**Hand-over after visit: walking robot for robotics courses**

The customer runs robotics courses in schools and colleges with its own fleet, and its own technicians repair what breaks. It wants a small humanoid robot, driven by servos, for lessons in walking, kinematics and vision. Volume is 1,000 a year.

What they need:
- 24 driven axes, hands included. Students work out the leg angles on paper, so the leg must have a closed solution.
- Standing height under 470 mm, the clear height of their storage shelves.
- 2.45 kg at most with its battery, so that a pupil can catch it.
- Walking at 0.15 m/s on a level floor, for 15 minutes on a charge.
- Each hand picks up a ball or foam block up to 40 mm across and 0.1 kg.
- The camera follows a ball to 75° on either side.
- It runs at 11.1 V, to suit their chargers.
- Their lessons run on a Raspberry Pi 4, which goes inside: board 85 x 56 mm, four M2.5 holes at 58 x 49 mm. Its USB sockets must stay reachable.
- One switch on the robot cuts every drive.

It is used indoors and falls over several times a day, from its own height. A technician with hand tools should change any drive within half an hour. The customer pays for each hour a robot is out of class, and would rather stock few kinds of spares.

The works cost should stay under 650 euros, bought parts included. Our maker is a sheet-metal and turning shop that assembles by hand. It has no welding bay, and the budget covers one new moulding tool.

## Design

**What the weight and the floor ask of the joints**

At the brief's limits the robot weighs 2.45 kg and holds 0.2 kg, so one leg carries 26 N. I divide the 24 axes as six in each leg, five in each arm with its gripper, and two in the head.

The knee is worst in a crouch on one leg. With the shin level and the body above the ankle, it needs 26 N x 89 mm = 2.3 N m. Standing on the toe edge, 66 mm ahead of the ankle, takes 26 N x 66 mm = 1.7 N m. An arm of about 0.3 kg held out level, with its ball 200 mm from the shoulder, takes 0.3 + 0.2 = 0.5 N m.

Walking at 0.15 m/s on a leg 213 mm long swings the hip at 0.15/0.213 = 0.7 rad/s, or 40°/s.

A serial bus servo of 52 g with 2.5 N m moving, 3.4 N m stalled and at least 315°/s covers the legs. The arms could use the 35 g servo of 0.9 N m that turns the head, which would save 10 x 17 = 170 g. I drew the large size in the arms, because it leaves more torque in hand. It saves no kind of spare, since the head uses both small versions anyway, and it costs mass.

**Hips and ankles whose axes cross**

Servos stacked one above the other are simple to bracket. But two near ends of 13 mm put 26 mm between pitch and roll, so hip and ankle together would add 52 mm. The robot stands 418.5 mm high to the screw heads on its hood. The stack would make it 470.5 mm before any bracket is counted, and the leg would lose its simple solution.

So each hip and ankle is a block of two servos at right angles. The pitch servo sits inside a fork, and the roll servo stands behind the fork's rear cheek. Yaw, roll and pitch meet in one point at the hip, and pitch and roll meet at the ankle. Thigh and shin are 97 and 89 mm, and the ankle is 27 mm above the floor.

The fork's front cheek turns on a 4 x 7 x 2.5 mm ball bearing, so the roll servo's shaft doesn't carry the leg alone. The same block bracket serves both hips and both ankles.

**Servo cases as the skeleton**

Moulded shells would look smoother, but 29 bracket shapes can't share one tool. Laser-cut, bent sheet needs no tool for each shape, which suits 1,000 a year and the cost aim. The main brackets screw straight to the servo cases and horns, so the cases carry load and no separate skeleton is needed.

Steel of 1 mm weighs 7.9 kg/m²; aluminium of 1.5 mm weighs 4.0. I take 5052-H32, which bends at an inside radius of one thickness.

The hip, ankle and shoulder forks are 2 mm thick, since their bases twist under a servo's whole torque. For a base 22 mm wide, 3T/(bt²) = 3 x 2500/(22 x 4) = 85 MPa while moving. At 1.5 mm it would be 152 MPa, above the roughly 110 MPa at which this sheet yields in shear.

M2 gets fewer than four turns in 1.5 mm sheet, so nuts are clinched in after anodising. Two screws in the thigh's front lie too near a bend for that, and go into a steel bar instead.

**Joints held on both sides**

Hip pitch, knee, ankle pitch, shoulder roll, elbow and head tilt have a splined horn on one side and an idler on the other. The idler floats 0.4 mm each way on a pin of the case, which takes up the error of a bent fork. Horns and idlers are turned from 6061-T6, in two heights.

**Hands that close with one servo**

A servo for each finger would take two more axes. Instead a sector of a 20-tooth pinion drives a sector of a 33-tooth gear, which drives another of that size on the other finger. At 70° of servo travel the tips stand 56 mm apart.

A stalled servo presses each tip with 3.4 x 33/20 / 2 / 0.038 = 74 N. The gears are therefore case-hardened steel, and the shafts run in polymer bushes. The teeth lie in a 4.5 mm slot between two plates that reach 11 mm past the palm's end, to keep fingertips out of the mesh. A pin in an arc slot stops the opening at 75° of the servo.

The one moulding tool goes to the fingers, in glass-filled nylon on a steel shaft. Two slides change places in the tool, so it makes both fingers of a hand.

**Battery in front, boards behind**

The legs' four roll servos have their middles 37.5 mm behind the joints. A pack at the back would add to that, so the 160 g pack goes in the chest, 28 mm ahead. The computer stands upright in the back with the expansion board 15 mm behind it. The back cover leaves the USB side open, and the deck's edge backs it in a fall.

A 120° lens on a fixed head sees only 60° to each side, so the head pans 90° each way and tilts 40°.

**Current for 24 servos**

All servos stalled would draw 22 x 3 + 2 x 1.5 = 69 A, and the pack gives 17.5 A. The controller lowers the servos' torque limits to hold the sum below that. Each leg and the upper body has a 15 A fuse. A faulty servo could overheat its thin leads and 2 A plugs below that, so each of these leads, two to a large servo, has a resettable fuse of its own at its splice. It holds 1.1 A, half of what a large servo draws at rated torque, and is sure to open at 2.2 A, close to the plugs' rating. The gripper's longer lead has one of 2.5 A at the elbow as well.

Chaining the servos plug to plug is the usual wiring, but a leg draws 13.2 A at rated torque and the plugs' contacts carry 2 A. An 18 AWG trunk therefore runs along each leg, and along each arm to the elbow, with taps to the servos' sockets. A thinner lead goes on to the gripper. The trunk crosses the moving joints in loops.

**Building and repairing it**

Servos are addressed and centred first. Forks go on their horns before a neighbouring servo hides the screws. The torso is built round its servos, then come the head and, one side after the other, leg and arm, and the back cover closes last, when every lead is plugged in.

For repair, screws, horns and plugs all come off with hand tools. Some cable ties have to be cut. The gripper servo is a slow one, since the pressed-on sectors must be drawn off before its gear plate comes away. The shoulder pitch and head pan servos are slow too, as the pelvis and the battery tray close the torso under them.

**Check against the brief**

- 24 axes, closed leg solution: met.
- Height under 470 mm: met, 418.5 mm.
- Mass 2.45 kg: missed. My estimate is 2.69 kg, 10% over. The arms must take the 35 g servo, which leaves 2.52 kg, and lighter brackets must be worked out for the other 0.07 kg.
- Walking at 0.15 m/s: to be tested. The servos are eight times faster than the stance leg needs.
- 15 minutes: to be tested. At an estimated 9 A, with a fifth kept in reserve, the walk takes 9 x 15/60 / 0.8 = 2.8 Ah, which is all that the pack holds when new. If the test shows a higher draw, the tray must take a pack of 3.5 Ah. It would last 23 minutes to the end instead of 19, but weigh about 40 g more.
- Ball of 40 mm and 0.1 kg: opening and arm torque met; the grip is to be tested.
- Camera to 75°: met, 90°.
- 11.1 V and computer: met. The customer must still be asked whether their chargers' plug fits the 5.5 x 2.1 mm socket. USB sockets: met, with the right arm swung clear of them.
- One switch for every drive: met. There are no brakes, so the robot sags when it is used.
- Falls: to be tested with the 35 g servos in the arms, since their shafts have no ball bearings.
- Drive change in half an hour: to be tested, with the gripper, shoulder pitch and head pan most at risk.
- Few kinds of spares: partly met. The servos come in three case sizes and five versions. The hip yaw must take the single-shaft servo, with the pelvis and switch plate redrawn for its screws and the main switch moved clear of its 5 mm longer case, which leaves two and four.
- 650 euros: not costed. The parts list must be priced before release, the 24 servos first. Untooled sheet, the shared block bracket and the single finger tool serve it.
- One moulding tool, no welding: met.

Weak spots:
- At the estimated mass with both balls, a one-leg crouch with the shin level needs 28.4 N x 89 mm = 2.53 N m, just over the servo's 2.5. Only getting down to 2.45 kg brings it back to 2.3.
- A hip or ankle roll servo stalled at its full 3.4 N m would put 116 MPa into its fork's base, which could bend for good. At every start the controller therefore sets these servos' torque limit to 85%, which leaves 2.9 N m and 3 x 2900/(22 x 4) = 99 MPa. But sheet at its standard minimum yield of 160 MPa gives way in shear at 92 MPa, so the limit must go down to 70%, for 82 MPa. A fall can still twist the base further; if the fall tests bend one, it needs thicker sheet.
- Yaw, head pan, shoulder pitch and arm twist each hang on one horn, and a fall loads those shafts directly. Any that bends or works loose in the fall tests must get a second bearing.
- Only the controller limits the grip force, and 74 N can hurt a pupil's finger. The 35 g servo brings it to 1.2 x 33/20 / 2 / 0.038 = 26 N.

**Too heavy to catch, too strong a grip**

The model that follows still has the heavy arms and brackets, the odd yaw servo and the 85% torque limit. All of these must be put right before it is released.

design.py (build123d, millimetres) builds the pieces and their assembly, and ends with product, the parts list, where each made piece names the folder of its shop programs. Its other words: bodies: what moves as one, the first standing still; joins: how the copies of a body hold; joints: a tree, each at 0 in the pose drawn; stops: copies that meet at the end of a range; couples: gears, screws, belts and cables; cables: drawn only; order: each copy with the way it comes from, and how far; show: about six seconds of the product at work; yearly: how many are made in a year; spec: the ratings, loads, sizes and flows of such a product; drives: what moves each axis; tools: tool points with their payload; balances: it walks, flies, swims or balances. Part 1 of 3:

FILE: design.py
"""A 24-axis teaching humanoid: bent aluminium brackets screwed to serial bus servos."""
import math
from collections import defaultdict, namedtuple
from contextlib import contextmanager

from build123d import *


# Each link is drawn in its own frame as the robot stands straight: x to its left, y backward, z up.

# ---- Sheet and screws
T, FORK_T = 1.5, 2  # the brackets; the hip, ankle and shoulder forks, whose bases twist under a servo's whole torque
R = T  # inside bend radius: one thickness
B = R + T  # from a flange's outside to the start of its bend
RELIEF = 1.5
M2, M2_5, M3 = 2, 2.5, 3
M2_CLEAR, M2_5_CLEAR = 2.2, 2.7
M2_SINK, SINK_HOLE, SUNK_HEAD = 4.4, 2.4, 3.8  # ISO 15065 countersink and its hole; the rim of an ISO 7046 head
GRIP = 0.02
CLINCH_D, NUT_D, NUT_H, NUT_SHANK = 4.2, 6.35, 1.5, 1.4  # PEM S nuts M2, pressed in after anodising: no thread is cut in sheet
TRUNK, TAP, THIN_LEAD, BATTERY_LEAD = 1.6, 1.2, 1, 3  # flat leads of 18 and 24 AWG by their thickness, single wires, 16 AWG
BAND_W, BAND_T, BAND_HOLE, BAND_PITCH = 2.5, 1, 3, 6.4  # cable ties, each through two holes or round an edge

# ---- Servos: output along z, far end along y; rows and sockets are measured from the output axis
Servo = namedtuple("Servo", "width near far half corner across rows sockets")
STANDARD = Servo(width=25, near=13, far=32, half=15, corner=5, across=9, rows=(-9.5, 12, 28.5), sockets=(18.5, 24))
MAGNETIC = Servo(width=25, near=14, far=26, half=15, corner=3, across=9, rows=(-7, 7, 22.5), sockets=(17.5, 23))
SMALL = Servo(width=20, near=10, far=23, half=12.5, corner=3, across=7, rows=(11, 19.5), sockets=(13.5, 19))
NEAR_ROW, MID_ROW, FAR_ROW = STANDARD.rows
CASE_THREAD, CASE_SEAM = 6, 6
BOSS_D, BOSS_H, BOSS_HOLE = 15, 1, 16
SHAFT_D, SHAFT_IN, SHAFT_THREAD = 7.5, 9, 7
SPLINE_D, SPLINE_ROOT, SPLINE_TEETH, SPLINE_L = 5.9, 5.4, 25, 4  # 25T servo spline
PIN_D, PIN_FOOT, PIN_TOP = 4.64, 0.9, 4.4  # the idler's pin on the back of the case
PLUG_W, PLUG_T, PLUG_H, PLUG_SUNK = 7.8, 4.4, 6, 5  # JST PH, 3 pins
EAR, EAR_WINDOW = 3, 6  # metal beside a case screw; half the opening over the sockets

# ---- Horns, measured from the servo's face
HORN_D, HORN_DISC, HORN_HUB, HORN_CIRCLE = 19, 2.7, 12, 14
HORN_FOOT, HORN_SEAT, HORN_POCKET, HORN_LEAD_IN = 0.3, 4.5, 7.2, 0.5
LOW, TALL = 4.5, 7  # reach of the two horn heights
IDLER_BORE, IDLER_FOOT, IDLER_SEAT, IDLER_POCKET = 4.7, 1.3, 4, 6.2  # it floats 0.4 each way on its pin, which is a fork's clearance
EDGE_BREAK, SPLINE_PLAY, PINION_PLAY = 0.3, -0.01, 0.01  # a horn is drawn on tight by its screw
SOCKET_D, SOCKET_MOUTH = 5.35, 6.3  # the spline's pilot and lead-in
CHEEK_R, CHEEK_HOLE = 11, 8
LEG_SPAN, ARM_SPAN, NECK_SPAN = STANDARD.half + TALL, STANDARD.half + LOW, SMALL.half + TALL  # half, between cheeks
WRAP = 15  # inside of a wall that wraps a standard servo

# ---- Legs
HIP_X, THIGH, SHIN, ANKLE_Z = 31, 97, 89, 27
FORK_FRONT, FORK_REAR = 21, 16
HIP_FORK_TOP, FORK_LIP, FORK_LIP_ANGLE = 27, 5.5, 30
BLOCK_FLOOR, BLOCK_FACE, BLOCK_FACE_TOP = 34.5, 37, 7
ROLL_Y = FORK_REAR + FORK_T + LOW + STANDARD.half  # middle of the roll servo
BLOCK_REAR, BLOCK_HOOD_TOP = ROLL_Y + STANDARD.half, 4
BEARING_BORE, BEARING_D, BEARING_W, BEARING_RING = 4, 7, 2.5, 4.8  # bearing MR74 ZZ
HUB_T, HUB_BORE, HUB_SEAT, HUB_DEPTH = 4, 6, BEARING_D - 0.01, 3  # seat N7
ROLL_PIN_D, ROLL_COLLAR, ROLL_RIVET, ROLL_FLOAT = BEARING_BORE - 0.02, 5.5, (5, 0.5), 0.3  # the bearing floats each way on its pin
ROLL_COLLAR_L = FORK_FRONT - WRAP - T - HUB_DEPTH - ROLL_FLOAT
ROLL_PIN_L = ROLL_COLLAR_L + BEARING_W + 2 * ROLL_FLOAT
ANKLE_SCREWS, BLOCK_BAND = (45, 135), 17.5  # the angles of two more screws in an ankle's front cheek; a cable tie on the block's floor
THIGH_FACE_AT, THIGH_FACE_TILT, THIGH_FACE_L = (0, -23.5, -41), 10, 46
THIGH_SLOTS, THIGH_SLOT = (8.5, 21.5), (24, 7)
THIGH_SCREWS, THIGH_TIES, TIE_D = (11, 34), [(-22, -87), (-23, -81)], 4
THIGH_LIP, THIGH_LIP_ANGLE = (36, 12), 70
HOLDER_FROM, HOLDER_TO, NUT_BAR = 27, 44, (26.8, 8, 3)
KNEE_BAND = (-17, sum(STANDARD.sockets) / 2 - THIGH)
SHIN_TOP, SHIN_BOTTOM, SHIN_SLOTS, SHIN_SLOT = 11.5, 48, (23, 37.5), (26, 7)
FOOT_IN, FOOT_OUT, FOOT_TOE, FOOT_HEEL, FOOT_CORNER, FOOT_RIM = 23, 46, 66, 54, 7, 3.5
RIM_GAP = 0.4  # open corners of the rim
SOLE_SCREWS = [(x, y) for x in (-6, 6) for y in (-14, 9)]

# ---- Torso, from its centre line, just above the hip axes
DECK_Z, DECK_FRONT, TORSO_X = 122, -32.2, 47
FRAME_X = TORSO_X - 2 * T  # inside of the frame's sides
FRAME_Y, FRAME_BACK, FRAME_FOOT, FRAME_NOTCH = 31, 17.5, 62, 70
CHEST_Y, CHEST_LOW, CHEST_HIGH = -45, 74.5, 91
CHEST_UPPER, CHEST_UPPER_TILT, CHEST_LOWER, CHEST_LOWER_TILT = 32, 20, 43.5, 5
COVER_EDGE, COVER_FOOT = 15, 62
CHEST_SCREWS = [(-23.5, 67), (-26, 114)]  # the upper head stays 1.9 outside the sweep of the shoulder fork
BACK_Y, BACK_TOP, APRON = 49.5, DECK_Z - T - TRUNK - 0.6, (30, 43)  # the arm leads leave between the deck and the back cover's sides
BACK_SCREWS = {1: (23.5, 67), -1: (31, 56.5)}  # left and right; the right one lies under the computer's sockets
BACK_TABS, BACK_TAB_W, DECK_BAND = [(-20, 41.5), (20, 41.5)], 10, (40, 41.5)
SHOULDER_Z, SHOULDER_FORK, SHOULDER_CHEEK_R = 107, 20.5, 12.5
SHOULDER_X = FRAME_X + LOW + SHOULDER_FORK
YAW_Z = 43
HIP_Z = YAW_Z - MAGNETIC.half - LOW - HIP_FORK_TOP
PELVIS_Z, BULKHEAD_Y = YAW_Z + MAGNETIC.half, 13
TRAY_Y, TRAY_FLOOR = -BULKHEAD_Y - T, 31
TRAY_SCREWS, TRAY_SIDE_SCREW = [(-9, 67), (9, 67)], (-23.5, 80)
DECK_SCREWS = [(x, -22.5) for x in (-33, -21, 21, 33)]
BULKHEAD_SCREWS = [(-7, 24), (7, 24)]
BATTERY, TRAY_HALF = (53, 22, 62), 27.5  # 3S 2800 mAh, a size chosen for the chest
PAD, LINER, SIDE_LINER, PAD_CORNER = (42, 12, 5), (50, 14, 1), (19, 14, 1), 2  # foam
STRAP_W, STRAP_T, STRAP_Z = 12, 1, (CHEST_LOW + CHEST_HIGH) / 2
PLATE_Z, PLATE_BAND = YAW_Z - MAGNETIC.half - T, (20, 31)
PANEL_Y, SWITCH_AT, SWITCH_HOLE = BACK_Y - T - 0.3, (-27, 40), (19.2, 12.9)  # KCD1 panel cut-out
JACK_AT, JACK_D, JACK_L = (0, 37), 8, 13  # charging socket 5.5 x 2.1

# ---- Boards, from the computer's corner (Raspberry Pi 4 and HAT sizes)
PI_SIZE, PI_T, PI_CORNER = (85, 56), 1.4, (42, 61.5)
PI_HOLES = [(x, y) for x in (3.5, 61.5) for y in (3.5, 52.5)]
PI_CHIP, PI_HEADER, PI_USB, PI_PROUD = (29.5, 32), (32.5, 52.5), (9, 5), 2.5
USB_GAP, USB_FLAT = 3, 2.4  # the camera's plug: its bare shell when mated, and its flat back
CARD, CARD_AT = (15, 11, 1), (5, 28, -1.1)  # microSD, 2.5 proud of the board
CARD_Z, CARD_NOTCH = PI_CORNER[1] + CARD_AT[1], (16, 5)  # room for two fingertips, in the frame and the pelvis
HAT_SIZE, HAT_T, HAT_CORNER, HAT_WINDOW = (65, 56), 1.6, 3, 16
CLINCH_L, STACK = 6, 15  # standoffs: under the computer, and under the expansion board, whose plugs pass over the USB sockets
PI_Y = BULKHEAD_Y + CLINCH_L
HAT_Y = PI_Y + PI_T + STACK
HAT_PORTS = {"left leg": (15.4, 0), "right leg": (49.6, 0), "right arm": (65, 23.5), "left arm": (65, 40.3)}  # MR30 sockets, at the edge
HAT_POWER, HAT_SWITCH, HAT_FAN = (32.5, 0), (61, 12.6), (46, 46.7)
SH_PITCH = 1  # JST SH sockets: two pins for the fan, and three for the switch, whose leads take the outer ones
HAT_KEY, HAT_LAMPS = (7.8, 44.3), [(15.2, 20.5), (15.2, 24.5)]
FAN, FAN_T, FAN_HOLES, FAN_HOLE = 25, 7, 20, 2.8
FAN_AT = (PI_CORNER[0] - PI_CHIP[0], PI_CORNER[1] + PI_CHIP[1])
HEAD_BAND = 102  # a cable tie round the web between the pelvis's windows
NECK_SLOT, NECK_SLOT_Y, GROMMET_WALL = (16, 6), 7.5, 1  # the head's leads pass the deck here

# ---- Head, from the tilt axis
PAN_Y, NECK = -21, 26.5
TILT_Z = DECK_Z - T + TALL + NECK
HEAD_TOP, HOOD_SCREWS = 43, [(-7, -5), (7, -5)]
FACE_Y, FACE_LOW, FACE_HIGH = -29.5, -5, 34
LENS_Z, LENS_D, LENS_OUT, CAMERA_DEPTH = 15, 14, 12, 14
CAMERA_SCREWS, CAMERA_THREAD = [(-24, 8), (-24, 22)], 7.5
HOOD_HALF, HOOD_FRONT, HOOD_REAR, HOOD_SLOPE, HOOD_X = 17.8, -13, 17, 60, 26
VISOR_L, VISOR_TILT = 29, 6

# ---- Arms
TWIST_FACE = STANDARD.far + 0.5 + 2 * STANDARD.half  # below the roll axis
ELBOW_WEB = STANDARD.width / 2 + 0.3
UPPER_ARM = TWIST_FACE + LOW + T + ELBOW_WEB
ARM_TAIL, ARM_BAND, ELBOW_BAND = 25, -24, -21  # the rear edge of the upper arm; the cable ties at both ends of the twist loop
FOREARM_FROM, FOREARM_TO, PALM_X = 33, 60, STANDARD.width / 2 + NUT_H + 0.3 + T
GRIP_S = 67.5  # elbow to the gripper servo's axis
PALM_Y, PALM_FROM, PALM_WALL_TO, PALM_END, LOBE_R = ARM_SPAN - T, 36, 78, 89, 7
GRIP_FACE = 2 * STANDARD.half - PALM_Y
WALL_SCREWS = [(-7, -54), (7, -54), (0, -41)]
MODULE, FINGER_TEETH, PINION_TEETH, BACKLASH, GEAR_T = 1, 33, 20, 0.05, 4
GEAR_HUB, FOLLOWER_TURN = 6, 180 / FINGER_TEETH
DRIVEN_SECTOR, FOLLOWER_SECTOR, PINION_SECTOR = (-1, 8), (-4, 1), (-3, 2)  # first and last tooth
PIVOT_X = MODULE * FINGER_TEETH / 2
PIVOT_S = GRIP_S + math.sqrt((MODULE * (FINGER_TEETH + PINION_TEETH) / 2) ** 2 - PIVOT_X**2)
FRONT_BUSH, REAR_BUSH, BUSH_FLANGE = (4, 5.5, 9), (6, 7, 11), 0.5  # bore, seat and flange of the polymer bushes
GEAR_PILOT = BOSS_D + 0.1
HEX, DRIVE_HEX, DRIVE_PRESS, JOURNAL_PLAY, END_PLAY = 7, 5, 0.03, 0.04, 0.2
GEAR_Y = GRIP_FACE + T + END_PLAY  # the gears run in a slot of 4.5 between two plates
STOP_PIN_D, STOP_PIN_L, STOP_PIN_WALL = 3, 6, 0.6  # spring pin ISO 8752, flush with the driven sector's outer face
STOP_R, STOP_ANGLE, STOP_SLOT = 9.5, 12, 3.6  # its place in the sector, and the width of its slot in the gear plate
GRIPPER_STOP, SHUT_SPARE = 75, 2  # the servo's degrees at the slot's end; the finger's degrees that the slot runs on past shut
GUARD_END = 103  # both plates reach 11 past the palm's end, so that the teeth's nip lies 14 inside the slot
BARREL_D, BARREL_L, BARREL_Y, FINGER_DRAFT = 13, 2 * (STANDARD.half - BUSH_FLANGE - END_PLAY), GRIP_FACE - STANDARD.half, 3
SHAFT_END, SHAFT_TAP = GEAR_Y - BARREL_Y, 7.5  # from the barrel's middle to the end of each journal
SHAFT_TOP = SHAFT_END + GEAR_T - 0.1
FINGER_ROWS = [(0, 0, 6, 11), (10, 0, 7, 10.5), (12, 0, 6.5, 7.5), (24, 0, 6.5, 7), (38, -9, -3, 4.5)]  # along, inner, outer, half depth
FINGER_POCKET = [(8, -2, 4.5, 5.5), (12, -2, 4.5, 5.5), (24, -2, 4.5, 5), (35.5, -9.5, -3.5, 2.9)]  # cored for the mould
FINGER_ROOT, FINGER_RIBS = (5, 9, 4.3, 8.3), (17, 24, 30)  # from, to, back, half depth; places of the ribs

LEAN, PAN, TILT = 6, -5, -6
POSE = {
    "left": {"hip yaw": 10, "hip roll": 21, "hip pitch": 18, "knee": 14, "shoulder pitch": -28, "shoulder roll": 109, "arm twist": 88, "elbow": 75},
    "right": {"hip yaw": 8, "hip roll": 15, "hip pitch": 23, "shoulder pitch": -20, "shoulder roll": 60, "arm twist": -45, "elbow": 60},
}
FINGERS_OPEN, FINGERS_SHUT = 5, -11.6  # shut, the tips meet
# The controller keeps other links apart: the legs yaw far and roll inward only together, a hanging arm stays 5 off the hip, and the knee
# passes 100 only as hip and ankle bend too. The heel servo meets the shin at 51, so the ankle's 140 degrees lie toward the crouch.
RANGES = {"hip yaw": (-45, 45), "hip roll": (-15, 45), "hip pitch": (-30, 100), "knee": (0, 120), "ankle pitch": (-90, 50), "ankle roll": (-30, 30),
          "shoulder pitch": (-120, 120), "shoulder roll": (0, 170), "arm twist": (-90, 90), "elbow": (0, 110), "gripper": (0, 70),
          "head pan": (-90, 90), "head tilt": (-40, 40)}
SIDES = {"left": 1, "right": -1}
X, Y, Z = Vector(1, 0, 0), Vector(0, 1, 0), Vector(0, 0, 1)
ON_FLOOR = (Align.CENTER, Align.CENTER, Align.MIN)


# ======== Sketch and sheet features
def level(z):
    """A wall from z to z + T, drawn in x and y."""
    return Plane.XY.offset(z)


def front(y):
    """A wall from y to y - T, drawn in x and z."""
    return Plane.XZ.offset(-y)


def side(x):
    """A wall from x to x + T, drawn in y and z."""
    return Plane.YZ.offset(x)


def profile(*corners, mode=Mode.ADD):
    """A polygon; a corner's third number is its radius."""
    if sum(a[0] * b[1] - b[0] * a[1] for a, b in zip(corners, corners[1:] + corners[:1])) < 0:
        corners = corners[::-1]
    with BuildSketch(mode=Mode.PRIVATE) as shape:
        Polygon(*[c[:2] for c in corners], align=None)
        for x, y, radius in (c for c in corners if len(c) == 3):
            fillet(shape.vertices().sort_by_distance((x, y, 0))[0], radius)
    add(shape.sketch, mode=mode)


def both(*corners):
    """The corners of a right half, then those of its mirror image."""
    return (*corners, *((-c[0], *c[1:]) for c in reversed(corners)))


def holes(points, d):
    with Locations(*points):
        Circle(d / 2, mode=Mode.SUBTRACT)


def slot(a, b, width):
    """A slot between the centres a and b."""
    SlotCenterPoint((Vector(a) + Vector(b)) / 2, b, width, mode=Mode.SUBTRACT)


def window(x0, x1, y0, y1, radius=1):
    with Locations(((x0 + x1) / 2, (y0 + y1) / 2)):
        RectangleRounded(abs(x1 - x0), abs(y1 - y0), radius, mode=Mode.SUBTRACT)


def disc(at, radius):
    with Locations(at):
        Circle(radius)


def horn_points(x=0, y=0):
    r = HORN_CIRCLE / 2
    return [(x + r, y), (x, y + r), (x - r, y), (x, y - r)]


def horn_holes(x=0, y=0):
    """Four screws on the horn's circle, and a way through to its centre screw."""
    holes(horn_points(x, y), M2_CLEAR)
    holes([(x, y)], CHEEK_HOLE)


def case_points(servo, rows, at=(0, 0), far=(0, -1)):
    """A servo's case screws in a wall: its axis at `at`, its far end toward `far`."""
    return [(at[0] + row * far[0] + s * servo.across * far[1], at[1] + row * far[1] + s * servo.across * far[0]) for row in rows for s in (-1, 1)]


def band_holes(at, across):
    """A cable tie's two holes, which lie `across` its lead."""
    holes([Vector(at) + Vector(across) * way * BAND_PITCH / 2 for way in (-1, 1)], BAND_HOLE)


def countersink(plane, points):
    """Holes and seats for M2 countersunk screws in the face that looks along the plane's normal."""
    with Locations(*[plane.location * Pos(*p) for p in points]):
        Hole(SINK_HOLE / 2, FORK_T)
        Cone(SINK_HOLE / 2, M2_SINK / 2, (M2_SINK - SINK_HOLE) / 2, align=(Align.CENTER, Align.CENTER, Align.MAX), mode=Mode.SUBTRACT)


def bend(wall, a, b, angle, t=T):
    """Bends the edge a to b (metal on its left) toward the wall's normal, or away if negative.
    Gives the flange's plane: y runs up it from the middle of the bend's end."""
    a, b, normal = wall.from_local_coords(a), wall.from_local_coords(b), wall.z_dir
    along = (a - b).normalized()
    hinge = Axis(a + normal * (2 * t if angle > 0 else -t), along if angle > 0 else -along)
    revolve(Face(Wire.make_polygon([a, b, b + normal * t, a + normal * t])), hinge, abs(angle))
    middle = hinge.position + ((a + b) / 2 - hinge.position).rotate(Axis((0, 0, 0), hinge.direction), abs(angle))
    return Plane(middle, along, normal.rotate(Axis((0, 0, 0), hinge.direction), abs(angle)))


def short_of(a, b, gap):
    """The edge a to b, less a gap at each end."""
    step = (Vector(b) - Vector(a)).normalized() * gap
    return tuple(Vector(a) + step)[:2], tuple(Vector(b) - step)[:2]


def lip(wall, a, b, angle, height, corner=1.5, t=T):
    """A plain flange with round corners."""
    half = math.dist(a, b) / 2
    with BuildSketch(bend(wall, a, b, angle, t)) as flange:
        profile(*both((half, 0), (half, height, corner)))
    extrude(flange.sketch, t)


def yz(point):
    return point.Y, point.Z


def spline_points(play=0.0):
    radii = (SPLINE_D / 2 + play, SPLINE_ROOT / 2 + play)
    return [(radii[k % 2] * math.cos(k * math.pi / SPLINE_TEETH),
             radii[k % 2] * math.sin(k * math.pi / SPLINE_TEETH)) for k in range(2 * SPLINE_TEETH)]


def polar(radius, degrees):
    return radius * math.cos(math.radians(degrees)), radius * math.sin(math.radians(degrees))


def hex_points(turn):
    """The broached hexagon that is pressed on a finger shaft."""
    return [polar((DRIVE_HEX - DRIVE_PRESS) / 2 / math.cos(math.radians(30)), turn + 60 * k) for k in range(6)]


def ankle_points():
    return [polar(HORN_CIRCLE / 2, angle) for angle in ANKLE_SCREWS]


def sector_teeth(teeth, first, last):
    """A wedge of a 20 degree involute gear; tooth 0 lies on x."""
    pitch, step = MODULE * teeth / 2, 360 / teeth
    base, root, tip = pitch * math.cos(math.radians(20)), pitch - 1.25 * MODULE, pitch + MODULE
    involute = lambda r: math.degrees(math.sqrt((r / base) ** 2 - 1) - math.acos(base / r))
    half = lambda r: step / 4 - math.degrees(BACKLASH / 2 / pitch) + involute(pitch) - involute(max(r, base))
    with BuildLine(mode=Mode.PRIVATE) as rim:
        start = polar(root, (first - 0.5) * step)
        Line((0, 0), start)
        for middle in (k * step for k in range(first, last + 1)):
            rise, fall = ([polar(r, middle + way * half(r)) for r in (root, pitch, tip)] for way in (-1, 1))
            Line(start, rise[0])
            ThreePointArc(*rise)
            RadiusArc(rise[2], fall[2], -tip)
            ThreePointArc(*fall[::-1])
            start = fall[0]
        Polyline(start, polar(root, (last + 0.5) * step), (0, 0))
    make_face(rim.edges())


def add_hub(sector):
    """The round hub of a sector, blended into its wedge."""
    Circle(GEAR_HUB)
    ends = [v for line in sector.edges().filter_by(GeomType.LINE) for v in line.vertices()]
    fillet([v for v in ends if abs(Vector(v).length - GEAR_HUB) < 1e-3], 1)


# ======== Legs
def roll_fork(depth, radius, fore, aft):
    """A U about the y axis: its base's outside `depth` above it, its cheeks at -fore and aft. Gives the base's inside."""
    base, start, end = level(depth - FORK_T), FORK_T - fore, aft - FORK_T
    with BuildSketch(base) as plate:
        profile(*both((radius, start), (radius, end)))
    extrude(plate.sketch, FORK_T)
    bend(base, (-radius, start), (radius, start), -90, FORK_T)
    bend(base, (radius, end), (-radius, end), -90, FORK_T)
    with BuildSketch(front(-fore), front(aft + FORK_T)) as cheeks:
        profile(*both((radius, 0), (radius, depth - 2 * FORK_T)))
        Circle(radius)
        horn_holes()
    extrude(cheeks.sketch, FORK_T)
    return base


def sunk_horn_holes(inside):
    """A fork's base on a horn, with the screws flush inside."""
    with Locations(inside):
        Hole(CHEEK_HOLE / 2, FORK_T)
    countersink(inside, horn_points())


def make_hip_fork():
    with BuildPart() as fork:
        base = roll_fork(HIP_FORK_TOP, CHEEK_R, FORK_FRONT, FORK_REAR)
        sunk_horn_holes(Plane(base.origin, X, -Z))
        for end in (-CHEEK_R, CHEEK_R):
            lip(base, (end, -end), (end, end), -FORK_LIP_ANGLE, FORK_LIP, t=FORK_T)
        with BuildSketch(Plane.XZ):
            with Locations(*both((7, 17))):
                Circle(M2_CLEAR / 2)
        extrude(amount=FORK_FRONT + FORK_T, both=True, mode=Mode.SUBTRACT)
    return fork.part


def make_ankle_fork():
    """Drawn base up, like the hip fork."""
    with BuildPart() as fork:
        with BuildSketch(roll_fork(ANKLE_Z - T, CHEEK_R, FORK_FRONT, FORK_REAR)):
            with Locations(*SOLE_SCREWS):
                Circle(CLINCH_D / 2)
        extrude(amount=FORK_T, mode=Mode.SUBTRACT)
        with BuildSketch(front(-FORK_FRONT)):
            with Locations(*ankle_points(), (-6, 17)):
                Circle(M2_CLEAR / 2)
        extrude(amount=FORK_T, mode=Mode.SUBTRACT)
    return fork.part


def make_block_bracket():
    """A deep channel: the pitch servo sits between its walls, the roll servo on the tabs that close its rear. Drawn as at the hip."""
    floor, wall, half, root = level(-BLOCK_FLOOR - T), side(WRAP), WRAP - R, R - BLOCK_FLOOR
    rail, ear_top, hood, rear = STANDARD.across + EAR, EAR - MID_ROW, ROLL_Y - STANDARD.half, BLOCK_REAR - R
    corner, foot = rear - RELIEF, root + RELIEF
    with BuildPart() as bracket:
        with BuildSketch(floor):
            profile(*both((half, -half), (half, corner)))
            band_holes((0, BLOCK_BAND), X)
        extrude(amount=T)
        bend(floor, (half, -rail), (half, corner), 90)
        with BuildSketch(wall):
            profile((-rail, root), (corner, root), (corner, foot), (rear, foot), (rear, BLOCK_HOOD_TOP), (hood, BLOCK_HOOD_TOP, 2),
                    (hood, ear_top, 2), (EAR_WINDOW, ear_top, 2), (EAR_WINDOW, -27, 1), (-EAR_WINDOW, -27, 1), (-EAR_WINDOW, ear_top, 2),
                    (-rail, ear_top, 2))
            holes(case_points(STANDARD, (MID_ROW, FAR_ROW)), M2_CLEAR)
        extrude(amount=T)
        bend(wall, (rear, foot), (rear, BLOCK_HOOD_TOP), -90)
        with BuildSketch(front(BLOCK_REAR + T)):
            profile((half, foot), (half, BLOCK_HOOD_TOP), (EAR_WINDOW, BLOCK_HOOD_TOP, 2), (EAR_WINDOW, foot, 2))
            holes([(STANDARD.across, -row) for row in (0, FAR_ROW)], M2_CLEAR)
        extrude(amount=T)
        mirror(about=Plane.YZ)
        bend(floor, (-half, -half), (half, -half), 90)
        with BuildSketch(front(-WRAP)):
            profile(*both((BLOCK_FACE / 2, root, 1), (BLOCK_FACE / 2, -BLOCK_FACE_TOP, 1), (HORN_D / 2, -BLOCK_FACE_TOP, 1), (HORN_D / 2, 0)))
            Circle(HORN_D / 2)
            holes([(0, 0)], BEARING_BORE)
        extrude(amount=T)
    return bracket.part


THIGH_FACE = Plane(THIGH_FACE_AT, X, (-Y).rotate(Axis.X, -THIGH_FACE_TILT))
KNEE_SCREWS = both((THIGH_SCREWS[0], -THIGH_SCREWS[1]))


def make_thigh():
    half = LEG_SPAN - R
    top, low = (yz(THIGH_FACE.from_local_coords((0, -s, -R))) for s in (0, THIGH_FACE_L - RELIEF))
    with BuildPart() as thigh:
        with BuildSketch(THIGH_FACE):
            profile(*both((half, 0), (half, -THIGH_FACE_L)))
            with Locations(*[(0, -s) for s in THIGH_SLOTS]):
                SlotOverall(*THIGH_SLOT, mode=Mode.SUBTRACT)
            holes(KNEE_SCREWS, M2_5_CLEAR)
        extrude(amount=T)
        bend(THIGH_FACE, (half, RELIEF - THIGH_FACE_L), (half, 0), -90)
        with BuildSketch(side(LEG_SPAN)):
            profile(polar(CHEEK_R, 172), (-16.5, -39.5, 3), top, low, (-24, -93, 2), (-18, -91, 2), (-11, -82, 8), (-2, -77, 6), (7, -76, 4),
                    (12, -48, 6), (10.5, -42, 6), (CHEEK_R, 0))
            Circle(CHEEK_R)
            horn_holes()
            slot((7, -50), (3.5, -70), 3.5)
            holes([(-15, -48), (-8, -62)], 2.8)
            holes([(-4, -53)], 3.5)
            holes([(-17, -69)], 4.5)
            holes(THIGH_TIES, M2_CLEAR)
        extrude(amount=T)
        mirror(about=Plane.YZ)
        lip(THIGH_FACE, (-THIGH_LIP[0] / 2, -THIGH_FACE_L), (THIGH_LIP[0] / 2, -THIGH_FACE_L), -THIGH_LIP_ANGLE, THIGH_LIP[1])
    return thigh.part


def make_knee_holder():
    web, half, rail = THIGH_FACE.offset(-T), WRAP - R, STANDARD.across + EAR
    top, low = (yz(web.from_local_coords((0, -s, -R))) for s in (HOLDER_FROM, HOLDER_TO))
    tip, throat, back = MID_ROW - EAR - THIGH, 27 - THIGH, STANDARD.far - THIGH
    with BuildPart() as holder:
        with BuildSketch(web):
            profile(*both((half, -HOLDER_FROM), (half, -HOLDER_TO)))
            holes(KNEE_SCREWS, M2_5_CLEAR)
        extrude(amount=T)
        countersink(THIGH_FACE, [(0, -THIGH_SCREWS[1])])
        bend(web, (half, -HOLDER_TO), (half, -HOLDER_FROM), -90)
        with BuildSketch(side(WRAP)):
            profile(top, low, (-27, -88.5), (-20, -91.5, 2), (-13, tip, 2), (-EAR_WINDOW, tip, 2), (-EAR_WINDOW, throat, 1),
                    (EAR_WINDOW, throat, 1), (EAR_WINDOW, tip, 2), (rail, tip, 2), (rail, back, 2), (-rail, back, 2))
            holes(case_points(STANDARD, (MID_ROW, FAR_ROW), (0, -THIGH), (0, 1)), M2_CLEAR)
            holes(THIGH_TIES, TIE_D + 0.1)
            band_holes(KNEE_BAND, Y)
        extrude(amount=T)
        mirror(about=Plane.YZ)
    return holder.part


def make_nut_bar():
    """Takes the thigh's two front screws, which lie too near the holder's bends for clinch nuts; its own screw keeps it there."""
    with BuildPart() as bar:
        with BuildSketch():
            RectangleRounded(*NUT_BAR[:2], 1)
            holes(both((THIGH_SCREWS[0], 0)), M2_5)
            holes([(0, 0)], M2)
        extrude(amount=NUT_BAR[2])
    return bar.part


def make_shin():
    face, half = front(-CHEEK_R - R), LEG_SPAN - R
    with BuildPart() as shin:
        with BuildSketch(face):
            profile(*both((half, -SHIN_TOP), (half, -SHIN_BOTTOM)))
            with Locations(*[(0, -s) for s in SHIN_SLOTS]):
                SlotOverall(*SHIN_SLOT, mode=Mode.SUBTRACT)
        extrude(amount=T)
        bend(face, (half, -SHIN_BOTTOM), (half, -SHIN_TOP), -90)
        with BuildSketch(side(LEG_SPAN)):
            profile((-CHEEK_R, 0), (-CHEEK_R, -SHIN), (CHEEK_R, -SHIN), (14, -83, 4), (19, -79, 3), (23.5, -57, 3), (20, -50, 4), (15, -16, 20),
                    (CHEEK_R, 0))
            for axis in (0, -SHIN):
                disc((0, axis), CHEEK_R)
                horn_holes(0, axis)
            slot((9, -22), (14, -56), 4)
            holes([(-2, -25), (-2, -39)], 3.2)
            holes([(10, -76)], 4)
        extrude(amount=T)
        mirror(about=Plane.YZ)
    return shin.part


def make_foot_left():
    sole, cut = level(-ANKLE_Z), FOOT_CORNER
    inner, outer, toe, heel = B - FOOT_IN, FOOT_OUT - B, B - FOOT_TOE, FOOT_HEEL - B
    corners = [(outer, heel - cut), (outer - cut, heel), (inner + cut, heel), (inner, heel - cut), (inner, toe + cut), (inner + cut, toe),
               (outer - cut, toe), (outer, toe + cut)]
    root = B - ANKLE_Z
    with BuildPart() as foot:
        with BuildSketch(sole):
            profile(*corners)
            profile(*both((CHEEK_R, -29, 1), (CHEEK_R, -57, 8)), mode=Mode.SUBTRACT)
            profile(*both((CHEEK_R, 24, 1), (CHEEK_R, 46, 8)), mode=Mode.SUBTRACT)
        extrude(amount=T)
        countersink(Plane(sole.origin, -X, -Z), SOLE_SCREWS)
        for k in (1, 3, 4, 5, 6):
            lip(sole, *short_of(corners[k], corners[k + 1], RIM_GAP), 90, FOOT_RIM, corner=1)
        bend(sole, corners[-1], corners[0], 90)
        with BuildSketch(side(FOOT_OUT - T)):
            profile((toe + cut, root), (heel - cut, root), (heel - cut, root + 4.5, 2), (22, root + 13, 2), (14, root + 13, 2), (11, root + 11.5, 2),
                    (-23, root + 11.5, 2), (-26, root + 13, 2), (-34, root + 13, 2), (toe + cut, root + 4, 2))
            slot((-29, root + 6.5), (10, root + 6.5), 4)
        extrude(amount=T)
    return foot.part


def make_foot_right():
    with BuildPart() as foot:
        mirror(make_foot_left(), Plane.YZ)
    return foot.part


# ======== Torso
def on_boards(*points):
    """Places on the boards, as x and z of the torso."""
    return [(PI_CORNER[0] - x, PI_CORNER[1] + y) for x, y in points]


def make_frame():
    """Each side has an ear for the back cover."""
    deck, half, root, notch = level(DECK_Z - T), FRAME_X - R, DECK_Z - B, FRAME_BACK + RELIEF
    (left_y, left_z), (right_y, right_z) = BACK_SCREWS.values()
    card_low, card_high, card_y = CARD_Z - CARD_NOTCH[0] / 2, CARD_Z + CARD_NOTCH[0] / 2, FRAME_BACK - CARD_NOTCH[1]
    ears = {1: [(12, FRAME_NOTCH, 1), (12, FRAME_FOOT, 1), (left_y + 5, FRAME_FOOT, 3), (left_y + 5, left_z + 5, 3), (FRAME_BACK, left_z + 8, 2),
                (FRAME_BACK, card_low, 1), (card_y, card_low, 3), (card_y, card_high, 3), (FRAME_BACK, card_high, 1)],
            -1: [(8, FRAME_NOTCH, 1), (8, right_z - 5, 4), (right_y + 5, right_z - 5, 3), (right_y + 5, right_z + 5, 3),
                 (FRAME_BACK, right_z + 5, 1)]}
    with BuildPart() as frame:
        with BuildSketch(deck):
            profile(*both((half, DECK_FRONT), (half, FRAME_BACK), (half - 1, FRAME_BACK), (half - 1, notch), (TORSO_X, notch),
                          (TORSO_X, BACK_Y - T - 0.2, 2)))
            holes([(0, PAN_Y)], BOSS_HOLE)
            holes(case_points(SMALL, SMALL.rows, (0, PAN_Y), (0, 1)) + DECK_SCREWS + BULKHEAD_SCREWS + BACK_TABS, M2_CLEAR)
            holes(both((35, 34), (35, -8)), 3.2)
            with Locations((0, NECK_SLOT_Y)):
                SlotOverall(*NECK_SLOT, mode=Mode.SUBTRACT)
            for way in (-1, 1):
                slot((way * 18, 6), (way * 30, 6), 7)
                slot((way * 10, 34), (way * 24, 34), 4)
                band_holes((way * DECK_BAND[0], DECK_BAND[1]), Y)
        extrude(amount=T)
        for way, ear in ears.items():
            bend(deck, *[(way * half, y) for y in (-FRAME_Y, FRAME_BACK)[::way]], -90)
            with BuildSketch(side(way * FRAME_X)):
                profile((-FRAME_Y, root), (-FRAME_Y, FRAME_FOOT, 2), (-14, FRAME_FOOT, 1), (-14, FRAME_NOTCH, 1), *ear, (FRAME_BACK, root))
                holes([(0, SHOULDER_Z)], BOSS_HOLE)
                window(-EAR_WINDOW, EAR_WINDOW, 83, SHOULDER_Z)
                holes(case_points(STANDARD, (NEAR_ROW, FAR_ROW), (0, SHOULDER_Z)) + CHEST_SCREWS[:1], M2_CLEAR)
                holes([CHEST_SCREWS[1], BACK_SCREWS[way]], CLINCH_D)
            extrude(amount=way * T)
            countersink(Plane((way * (FRAME_X + T), *TRAY_SIDE_SCREW), z_dir=X * way), [(0, 0)])
    return frame.part


def make_pelvis():
    """Carries the yaw servos below and the boards on its back wall."""
    floor, back, half, wide = level(PELVIS_Z), front(BULKHEAD_Y + T), FRAME_X - R, FRAME_X - 0.3
    edge, root, top, tab, web = BULKHEAD_Y - R, PELVIS_Z + B, DECK_Z - T - B, 12, (BAND_PITCH - BAND_T) / 2
    with BuildPart() as pelvis:
        with BuildSketch(floor):
            profile(*both((half, -edge, 1), (half, edge)))
            for way in (-1, 1):
                holes(case_points(MAGNETIC, MAGNETIC.rows[:2], (way * HIP_X, 0), (0, 1)), M2_CLEAR)
            window(-12, 12, -6, 6, 3)
        extrude(amount=T)
        for way in (-1, 1):
            lip(floor, (way * half, -way * 7), (way * half, way * 7), 90, 3)
        bend(floor, (-15, -edge), (15, -edge), 90)
        with BuildSketch(front(-BULKHEAD_Y)):
            profile(*both((15, root), (15, 72, 3)))
            holes(TRAY_SCREWS, CLINCH_D)
        extrude(amount=T)
        bend(floor, (half, edge), (-half, edge), 90)
        with BuildSketch(back):
            profile(*both((half, root), (wide, root + 1), (wide, top + 2, 1), (tab + RELIEF, top + 2), (tab + RELIEF, top - 1), (tab, top - 1),
                          (tab, top)))
            holes(on_boards(*PI_HOLES), CLINCH_D)
            window(-33, -web, 73, 108, 4)
            window(web, 33, 73, 108, 4)
            window(wide - CARD_NOTCH[1], wide + CARD_NOTCH[1], CARD_Z - CARD_NOTCH[0] / 2, CARD_Z + CARD_NOTCH[0] / 2, 3)
        extrude(amount=T)
        bend(back, (tab, top), (-tab, top), -90)
        with BuildSketch(level(DECK_Z - 2 * T)):
            profile(*both((tab, BULKHEAD_Y + B), (tab, 29, 2)))
            holes(BULKHEAD_SCREWS, CLINCH_D)
        extrude(amount=T)
    return pelvis.part


def make_battery_tray():
    back, low, wide = front(TRAY_Y), TRAY_HALF - R, FRAME_X - B
    root, top, edge = TRAY_FLOOR + R, DECK_Z - T - B, TRAY_Y - B
    with BuildPart() as tray:
        with BuildSketch(back):
            profile(*both((low, root), (low, 60, 1), (wide, 60, 1), (wide, 96, 1), (38, 98, 1), (38, top), (16, top), (16, 93, 2)))
            window(-17, 17, 36, 56, 3)  # battery leads
            for way in (-1, 1):
                window(way * 15, way * 22.5, 66, 86, 3)
                slot(*[(way * (BATTERY[0] / 2 + 0.7), STRAP_Z + end * STRAP_W / 2) for end in (-1, 1)], 2.4)
        extrude(amount=T)
        countersink(back.offset(T), TRAY_SCREWS)
        lip(back, (low, root + RELIEF), (low, 57), 90, 19, corner=4)
        bend(back, (wide, FRAME_FOOT), (wide, 92), 90)
        with BuildSketch(side(FRAME_X - T)):
            profile((edge, FRAME_FOOT), (edge, 92), (-FRAME_Y, 92, 2), (-FRAME_Y, FRAME_FOOT, 2))
            holes([TRAY_SIDE_SCREW, CHEST_SCREWS[0]], CLINCH_D)
        extrude(amount=T)
        bend(back, (38, top), (16, top), 90)
        with BuildSketch(level(DECK_Z - 2 * T)):
            profile((16, edge), (38, edge), (38, -27.5, 2), (16, -27.5, 2))
            holes(DECK_SCREWS[2:], CLINCH_D)
        extrude(amount=T)
        mirror(about=Plane.YZ)
        lip(back, (-low, root), (low, root), 90, 21, corner=4)
    return tray.part


def make_switch_plate():
    """Ties the two yaw servos together from below, holds the leg leads, and carries the main switch and the charging socket"""
    floor, half, edge, root = level(PLATE_Z), HIP_X + MAGNETIC.width / 2, PANEL_Y - B, PLATE_Z + B
    start, end = SWITCH_AT[0] - 14, JACK_AT[0] + 9
    with BuildPart() as plate:
        with BuildSketch(floor):
            profile((-half, 16, 2), (half, 16, 2), (half, MAGNETIC.far, 2), (25, 39, 2), (end, edge - RELIEF), (end, edge), (start, edge),
                    (start, edge - RELIEF), (-half, MAGNETIC.far))
            window(-14, 14, 25, 36, 3)
            for way in (-1, 1):
                holes(case_points(MAGNETIC, MAGNETIC.rows[2:], (way * HIP_X, 0), (0, 1)), M2_CLEAR)
                band_holes((way * PLATE_BAND[0], PLATE_BAND[1]), Y)
        extrude(amount=T)
        bend(floor, (end, edge), (start, edge), 90)
        with BuildSketch(front(PANEL_Y)):
            profile((start, root), (end, root), (end, SWITCH_AT[1] + 10, 3), (start, SWITCH_AT[1] + 10, 3))
            with Locations(SWITCH_AT):
                Rectangle(*SWITCH_HOLE, mode=Mode.SUBTRACT)
            holes([JACK_AT], JACK_D + 0.2)
        extrude(amount=T)
    return plate.part


def make_chest_cover():
    middle, half, rim = front(CHEST_Y + T), TORSO_X - B, TORSO_X - T - 0.2
    crease, root = half - 1, CHEST_Y + B
    with BuildPart() as chest:
        with BuildSketch(middle):
            profile(*both((crease, CHEST_LOW), (crease, CHEST_LOW + 1), (half, CHEST_LOW + 1), (half, CHEST_HIGH - 1), (crease, CHEST_HIGH - 1),
                          (crease, CHEST_HIGH)))
        extrude(amount=T)
        bend(middle, (half, CHEST_LOW + 1), (half, CHEST_HIGH - 1), -90)
        with BuildSketch(side(TORSO_X - T)):
            profile((root, COVER_FOOT, 1), (-COVER_EDGE, COVER_FOOT, 2), (-COVER_EDGE, DECK_Z, 1), (-34, DECK_Z, 1), (root, 100))
            holes(CHEST_SCREWS, M2_CLEAR)
            holes([(-33, 67.5)], 2.8)
        extrude(amount=T)
        mirror(about=Plane.YZ)
        with BuildSketch(bend(middle, (crease, CHEST_HIGH), (-crease, CHEST_HIGH), -CHEST_UPPER_TILT)):
            profile(*both((crease, 0), (crease, 1), (rim, 1), (rim, CHEST_UPPER, 1)))
            for way in (-1, 1):
                for x in (23, 32):
                    slot((way * x, 7), (way * (x + 5), 20), 3.2)
        extrude(amount=T)
        with BuildSketch(bend(middle, (-crease, CHEST_LOW), (crease, CHEST_LOW), -CHEST_LOWER_TILT)):
            profile(*both((crease, 0), (crease, 1), (rim, 1), (rim, 12.5, 1), (39, 20, 1), (34.5, CHEST_LOWER, 4)))
        extrude(amount=T)
    return chest.part


def fan_points():
    return [(FAN_AT[0] + x, FAN_AT[1] + z) for x in (-FAN_HOLES / 2, FAN_HOLES / 2) for z in (-FAN_HOLES / 2, FAN_HOLES / 2)]


USB_X, USB_AT = PI_CORNER[0] - PI_SIZE[0] - PI_PROUD, (PI_Y + PI_USB[1], PI_CORNER[1] + PI_USB[0])


def make_back_cover():
    """Screwed to the frame's ears and under its deck, whose edge takes a fall on the back. The right side is open at the computer's sockets."""
    back, half, root, foot, tab = front(BACK_Y), TORSO_X - B, BACK_Y - B, PI_CORNER[1] - 1, DECK_Z - T - B
    (screw_y, screw_z), (apron, hem), sockets = BACK_SCREWS[-1], APRON, HAT_Y + HAT_T
    inner, outer, rail = BACK_TABS[1][0] - BACK_TAB_W / 2, BACK_TABS[1][0] + BACK_TAB_W / 2, screw_z - 5
    top = both((half, BACK_TOP), (half, DECK_Z, 1), (outer + RELIEF, DECK_Z), (outer + RELIEF, tab - 1), (outer, tab - 1), (outer, tab), (inner, tab),
               (inner, tab - 1), (inner - RELIEF, tab - 1), (inner - RELIEF, DECK_Z))
    notch_x, notch_z = SWITCH_AT[0] + 12, SWITCH_AT[1] + 9
    with BuildPart() as cover:
        with BuildSketch(back):  # vents, key, lamps and the notch for the main switch
            profile((apron, hem, 4), (apron, foot - 4, 2), (half, foot), *top, (-half, rail), (-apron, notch_z, 2), (notch_x, notch_z, 2),
                    (notch_x, hem, 2))
            holes(fan_points(), M2_CLEAR)
            holes(on_boards(HAT_KEY), 6)
            holes(on_boards(*HAT_LAMPS), 2.5)
            for k in range(-2, 3):
                reach = 5 if abs(k) == 2 else 9.5
                slot((FAN_AT[0] + 4.5 * k, FAN_AT[1] - reach), (FAN_AT[0] + 4.5 * k, FAN_AT[1] + reach), 2.8)
            for x in range(-34, -9, 6):
                slot((x, FAN_AT[1] - 14), (x, FAN_AT[1] + 14), 3.2)
            for x in (-22, 22):
                slot((x - 12, 71), (x + 12, 71), 3.2)
        extrude(amount=T)
        bend(back, (half, foot), (half, BACK_TOP), 90)
        with BuildSketch(side(TORSO_X - T)):
            profile((root, foot), (root, BACK_TOP), (COVER_EDGE, BACK_TOP, 1), (COVER_EDGE, COVER_FOOT, 2))
            holes([BACK_SCREWS[1]], M2_CLEAR)
            holes([(31, 69), (37, 69)], 2.8)
        extrude(amount=T)
        bend(back, (-half, BACK_TOP), (-half, rail), 90)
        with BuildSketch(side(-TORSO_X)):
            profile((root, rail), (root, BACK_TOP), (sockets, BACK_TOP, 1), (sockets, screw_z + 5, 1), (screw_y - 5, screw_z + 5, 3),
                    (screw_y - 5, rail, 3))
            holes([BACK_SCREWS[-1]], M2_CLEAR)
        extrude(amount=T)
        for x, y in BACK_TABS:
            left, right = x + BACK_TAB_W / 2, x - BACK_TAB_W / 2
            bend(back, (left, tab), (right, tab), 90)
            with BuildSketch(level(DECK_Z - 2 * T)):
                profile((left, root), (right, root), (right, y - 5, 2), (left, y - 5, 2))
                holes([(x, y)], CLINCH_D)
            extrude(amount=T)
    return cover.part


def foam(length, width, thickness):
    with BuildPart() as pad:
        with BuildSketch():
            RectangleRounded(length, width, PAD_CORNER)
        extrude(amount=thickness)
    return pad.part


def make_battery_pad():
    """Squeezed by 30% against the strap when the chest cover is on."""
    return foam(*PAD)


def make_tray_liner():
    return foam(*LINER)


def make_side_liner():
    return foam(*SIDE_LINER)


def make_expansion_board():
    with BuildPart() as board:
        with BuildSketch():
            RectangleRounded(*HAT_SIZE, HAT_CORNER, align=Align.MIN)
            holes(PI_HOLES, M2_5_CLEAR)
            holes([PI_CHIP], HAT_WINDOW)
        extrude(amount=HAT_T)
    return board.part

# ======== Head
def make_neck_fork():
    base, half, root = level(-NECK), NECK_SPAN - R, B - NECK
    fore, aft, radius = -12, 13, 10.5
    with BuildPart() as fork:
        with BuildSketch(base):
            profile(*both((half, fore), (half, aft)))
            horn_holes()
        extrude(amount=T)
        bend(base, (half, fore), (half, aft), 90)
        with BuildSketch(side(NECK_SPAN)):
            profile((fore, root), (aft, root), (aft, -16, 3), (radius - 1, -9, 5), (radius, 0), (-radius, 0), (fore, -12, 5))
            Circle(radius)
            horn_holes()
        extrude(amount=T)
        mirror(about=Plane.YZ)
    return fork.part


def make_head_frame():
    """Straddles the tilt servo and the camera."""
    top, half, root = level(HEAD_TOP - T), SMALL.half - R, HEAD_TOP - B
    with BuildPart() as frame:
        with BuildSketch(top):
            profile(*both((half, -14), (half, 10)))
            holes(HOOD_SCREWS, CLINCH_D)
        extrude(amount=T)
        bend(top, (half, -14), (half, 10), -90)
        with BuildSketch(side(SMALL.half)):
            profile((10, root), (-14, root), (-14, 32, 2), (-27.5, 28, 2), (-27.5, 4.5, 2), (-14, 4.5, 2), (-10, 8.5, 2), (-4.5, 8.5, 1),
                    (-4.5, 23, 1), (4.5, 23, 1), (4.5, 8.5, 1), (10, 8.5, 2))
            holes(case_points(SMALL, SMALL.rows, far=(0, 1)) + CAMERA_SCREWS, M2_CLEAR)
        extrude(amount=T)
        mirror(about=Plane.YZ)
    return frame.part


def make_face_plate():
    face, half, chin = front(FACE_Y), SMALL.half + T - R, 10
    with BuildPart() as plate:
        with BuildSketch(face):
            profile(*both((chin, FACE_LOW + B), (chin, FACE_LOW + B + 1), (half, FACE_LOW + B + 1), (half, FACE_HIGH)))
            holes([(0, LENS_Z)], LENS_D + 0.4)
            slot((0, LENS_Z), (0, FACE_HIGH), 1.2)
        extrude(amount=T)
        bend(face, (half, 1), (half, FACE_HIGH), -90)
        with BuildSketch(side(SMALL.half + T)):
            profile((FACE_Y + R, 1), (-17, 1, 2), (-17, FACE_HIGH - 4, 2), (FACE_Y + R, FACE_HIGH))
            holes(CAMERA_SCREWS, M2_CLEAR)
        extrude(amount=T)
        mirror(about=Plane.YZ)
        lip(face, (-chin, FACE_LOW + B), (chin, FACE_LOW + B), -90, 13)
    return plate.part


def make_hood():
    top, slope = level(HEAD_TOP), math.radians(HOOD_SLOPE)
    facet_l = (HOOD_X - HOOD_HALF - B) / math.cos(slope)
    fold, visor = (HOOD_REAR - HOOD_FRONT) / 2, HOOD_HALF - RELIEF
    with BuildPart() as hood:
        with BuildSketch(top):
            profile(*both((HOOD_HALF, HOOD_FRONT), (HOOD_HALF, HOOD_REAR)))
            holes(HOOD_SCREWS, M2_CLEAR)
        extrude(amount=T)
        facet = bend(top, (HOOD_HALF, HOOD_FRONT), (HOOD_HALF, HOOD_REAR), -HOOD_SLOPE)
        with BuildSketch(facet):
            profile((-fold, 0), (fold, 0), (40, 2.2, 1), (36, facet_l - 0.5, 1), (21.5, facet_l - 0.5), (21.5, facet_l), (-18, facet_l))
        extrude(amount=T)
        root = bend(facet, (21.5, facet_l), (-18, facet_l), HOOD_SLOPE - 90).origin.Z
        with BuildSketch(side(HOOD_X - T)):
            profile((20, root), (-19.5, root), (-19.5, 22), (-21, 22), (-21, root - 1.5), (-31, root - 3, 2), (-32, 7, 2), (-27, 0, 2), (-12, 1, 2),
                    (-6, 11, 2), (15, 11, 2), (20, 16, 2))
            holes([CAMERA_SCREWS[1], (-16.5, 25), (-23, 16), (-26, 5.5)], M2_CLEAR)
            slot((-27, 10.5), (-24, 12), 2.2)
        extrude(amount=T)
        mirror(about=Plane.YZ)
        with BuildSketch(bend(top, (-visor, HOOD_FRONT), (visor, HOOD_FRONT), -VISOR_TILT)):
            profile(*both((visor, 0), (visor, 1), (HOOD_HALF, 2), (HOOD_HALF + 1.8, VISOR_L, 1)))
        extrude(amount=T)
    return hood.part


def make_hood_strap():
    with BuildPart() as strap:
        with BuildSketch():
            RectangleRounded(30, 11, 4)
            holes([(x, 0) for x, y in HOOD_SCREWS], M2_CLEAR)
        extrude(amount=T)
    return strap.part


# ======== Arms
def make_shoulder_fork():
    """Drawn base up."""
    with BuildPart() as fork:
        base = roll_fork(SHOULDER_FORK, SHOULDER_CHEEK_R, ARM_SPAN, ARM_SPAN)
        sunk_horn_holes(Plane(base.origin, X, -Z))
    return fork.part


def make_upper_arm():
    """The roll servo is screwed to its web, the twist servo to the shelves of its sides."""
    web, wall, half = front(-WRAP), side(WRAP), WRAP - R
    top, low = EAR - MID_ROW, R - TWIST_FACE
    fore, aft = RELIEF - half, MID_ROW + EAR
    with BuildPart() as arm:
        with BuildSketch(web):
            profile(*both((half, low + 2), (half, top), (EAR_WINDOW, top, 2), (EAR_WINDOW, -33, 1)))
            holes(case_points(STANDARD, (MID_ROW, FAR_ROW)), M2_CLEAR)
            slot((-7, -47), (7, -47), 6)
        extrude(amount=T)
        bend(web, (half, low + 2), (half, top), -90)
        with BuildSketch(wall):
            profile((-half, 5, 3), (-half, low + 2), (fore, low + 2), (fore, low), (ARM_TAIL, low, 2), (ARM_TAIL, -20, 3), (18, top - 6, 3),
                    (half, top, 3), (half, 5, 3))
            slot((0, -35), (0, -46), 6)
            window(-8, 8, -20, -14)
            holes(both((8, -2)), 2.8)
            holes([(ARM_TAIL + BAND_T / 2 - BAND_PITCH, ARM_BAND)], BAND_HOLE)
        extrude(amount=T)
        bend(wall, (fore, low), (aft, low), -90)
        with BuildSketch(level(-TWIST_FACE - T)):
            profile((half, fore), (half, aft), (6, aft, 2), (6, fore, 2))
            holes([(0, 0)], HORN_D + 1)
            holes([(STANDARD.across, row) for row in (NEAR_ROW, MID_ROW)], M2_CLEAR)
        extrude(amount=T)
        mirror(about=Plane.YZ)
    return arm.part


ELBOW_SCREWS = case_points(STANDARD, (MID_ROW, FAR_ROW), far=(1, 0)) + [(NEAR_ROW, STANDARD.across)]


def make_elbow_bracket():
    """A channel on the twist horn; the elbow servo lies across it, toward +x, the way the elbow bends."""
    web, half, rail = level(ELBOW_WEB), WRAP - R, STANDARD.across + EAR
    start, ear, end, root = NEAR_ROW - EAR, MID_ROW - EAR, FAR_ROW + EAR, ELBOW_WEB - R
    with BuildPart() as bracket:
        with BuildSketch(web):
            profile((start, -half), (end, -half), (end, half), (start, half), (start, 7, 2), (ELBOW_BAND - 3.5, 7, 3), (ELBOW_BAND - 3.5, -7, 3),
                    (start, -7, 2))
            holes([(0, 0)], CHEEK_HOLE)
            band_holes((ELBOW_BAND, 0), Y)
        extrude(amount=T)
        countersink(Plane(web.origin, X, -Z), horn_points())
        bend(web, (start, -half), (end, -half), -90)
        with BuildSketch(front(-WRAP)):
            profile((start, root), (end, root), (end, EAR_WINDOW, 1), (15, EAR_WINDOW, 1), (15, -EAR_WINDOW, 1), (end, -EAR_WINDOW, 1),
                    (end, -rail, 3), (ear, -rail, 2), (ear, EAR_WINDOW), (start, EAR_WINDOW, 2))
            holes([(0, 0)], BOSS_HOLE + 1)
            holes(ELBOW_SCREWS, M2_CLEAR)
        extrude(amount=T)
        mirror(about=Plane.XZ)
    return bracket.part


PALM_SCREWS = case_points(STANDARD, (MID_ROW, FAR_ROW), (0, -GRIP_S), (0, 1))
PIVOTS = both((PIVOT_X, -PIVOT_S))


def make_forearm_left():
    web, half, edge, root = side(-PALM_X - T), ARM_SPAN - R, PALM_X + T, R - PALM_X
    with BuildPart() as forearm:
        with BuildSketch(web):
            profile(*both((half, -FOREARM_FROM), (half, -FOREARM_TO)))
            holes([(0, -48)], 4.5)
        extrude(amount=T)
        countersink(Plane(web.origin, -Y, -X), WALL_SCREWS)
        bend(web, (half, -FOREARM_TO), (half, -FOREARM_FROM), 90)
        with BuildSketch(front(ARM_SPAN + T)):
            profile((root, -FOREARM_TO), (edge, -FOREARM_TO, 2), (edge, -28, 1), (CHEEK_R, -23, 1), (CHEEK_R, 0), (-CHEEK_R, 0),
                    (-CHEEK_R, -13, 1), (-edge, -16, 1), (-edge, RELIEF - FOREARM_FROM), (root, RELIEF - FOREARM_FROM))
            Circle(CHEEK_R)
            horn_holes()
        extrude(amount=T)
        countersink(Plane((0, ARM_SPAN + T, 0), -X, Y), PALM_SCREWS)
        mirror(about=Plane.XZ)
        with BuildSketch(front(-ARM_SPAN)):  # toward the body
            SlotCenterPoint((0, -38), (0, -43), 7.5)
        extrude(amount=T, mode=Mode.SUBTRACT)
        with BuildSketch(front(ARM_SPAN + T)):  # away from it
            SlotCenterPoint((0, -29), (4, -29), 6)
            SlotCenterPoint((0, -45), (5.5, -45), 6)
        extrude(amount=T, mode=Mode.SUBTRACT)
    return forearm.part


def make_forearm_right():
    with BuildPart() as forearm:
        mirror(make_forearm_left(), Plane.XZ)
    return forearm.part


def make_forearm_cover():
    with BuildPart() as cover:
        with BuildSketch(side(PALM_X)):
            profile(*both((ARM_SPAN - 0.3, -FOREARM_FROM, 1), (ARM_SPAN - 0.3, -FOREARM_TO, 1)))
            holes(WALL_SCREWS, M2_CLEAR)
            slot((-6, -47.5), (6, -47.5), 4)
        extrude(amount=T)
    return cover.part


def palm_outline(half, start):
    """The palm's plate with a lobe at each finger's pivot."""
    profile(*both((half, -start), (half, -PALM_WALL_TO - RELIEF), (PIVOT_X, LOBE_R - PIVOT_S), (PIVOT_X, -PALM_END)))
    for pivot in PIVOTS:
        disc(pivot, LOBE_R)


def guard_outline(start):
    """A palm's plate that reaches past the teeth, wherever the fingers stand."""
    half, side_x = PALM_X - R - 0.3, PIVOT_X + LOBE_R
    palm_outline(half, start)
    profile(*both((PIVOT_X, -PIVOT_S), (PIVOT_X + 4, -PIVOT_S - 5), (8, -GUARD_END, 10)))
    profile((half - 1, -GRIP_S), (side_x, -GRIP_S - 1.5, 3), (side_x, -PIVOT_S), (half - 1, -PIVOT_S))


def make_palm():
    web, half, end = front(-PALM_Y), PALM_X - B, 8
    with BuildPart() as palm:
        with BuildSketch(web):
            palm_outline(half, PALM_FROM)
            holes(PIVOTS, FRONT_BUSH[1])
            holes(case_points(STANDARD, (0, MID_ROW, FAR_ROW), (0, -GRIP_S), (0, 1)), M2_CLEAR)
            holes([(0, -82)], 2.8)
        extrude(amount=T)
        bend(web, (half, -PALM_WALL_TO), (half, -PALM_FROM), -90)
        with BuildSketch(side(PALM_X - T)):
            profile((R - PALM_Y, -PALM_FROM), (R - PALM_Y, -PALM_WALL_TO), (GRIP_FACE, -PALM_WALL_TO, 2), (GRIP_FACE, -PALM_FROM, 2))
            holes(WALL_SCREWS, CLINCH_D)
            holes([(-8, -68), (5, -69)], 3.2)
        extrude(amount=T)
        mirror(about=Plane.YZ)
        bend(web, (-end, -PALM_END), (end, -PALM_END), -90)
        with BuildSketch(level(-PALM_END - B)):
            profile(*both((end, R - PALM_Y), (end, GRIP_FACE - 0.3, 5)))
            slot((0, -7), (0, 3.5), 10)
        extrude(amount=T)
    return palm.part


def stop_slot():
    """The stop pin's way. It ends the fingers' opening while the sectors are still in mesh, and leaves the tips free to meet."""
    play = math.degrees((STOP_SLOT - STOP_PIN_D) / 2 / STOP_R)
    with BuildLine(mode=Mode.PRIVATE):
        way = CenterArc((PIVOT_X, -PIVOT_S), STOP_R, 180 - STOP_ANGLE + FINGERS_SHUT - SHUT_SPARE, SHUT_SPARE + GRIPPER_STOP / GEAR_RATIO - play)
    SlotArc(way, STOP_SLOT, mode=Mode.SUBTRACT)


def make_gear_plate():
    """Sits on the gripper servo's boss and face and carries the finger shafts, so that the teeth's force stays in one plate."""
    with BuildPart() as plate:
        with BuildSketch(front(GRIP_FACE + T)):
            guard_outline(PALM_FROM)
            holes([(0, -GRIP_S)], GEAR_PILOT)
            holes(PIVOTS, REAR_BUSH[1])
            holes(PALM_SCREWS, M2_CLEAR)
            stop_slot()
        extrude(amount=T)
        countersink(Plane((0, GRIP_FACE + T, 0), -X, Y), case_points(STANDARD, (NEAR_ROW,), (0, -GRIP_S), (0, 1)))
    return plate.part


def make_palm_back():
    """Covers the gears, and stands on the gear plate by four spacers."""
    with BuildPart() as back:
        with BuildSketch(front(ARM_SPAN)):
            guard_outline(PALM_FROM - 2)
            holes(PALM_SCREWS, CLINCH_D)
            holes([(0, -GRIP_S), *PIVOTS], CHEEK_HOLE)
        extrude(amount=T)
    return back.part


def make_palm_strap():
    with BuildPart() as strap:
        with BuildSketch():
            SlotCenterToCenter(2 * STANDARD.across, 5.5)
            holes(both((STANDARD.across, 0)), M2_CLEAR)
        extrude(amount=T)
    return strap.part


def finger_sections(rows, lean=0.0):
    """Drafted sections across the blade; `lean` drafts its two ends."""
    sections = []
    for along, inner, outer, half in rows:
        draft = (outer - inner) * math.tan(math.radians(FINGER_DRAFT))
        back = along + lean * draft * (1 if along < FINGER_RIBS[0] else -1)
        sections.append(Face(Wire.make_polygon([(inner, along, -half), (inner, along, half), (outer, back, half - draft),
                                                (outer, back, draft - half)])))
    return sections
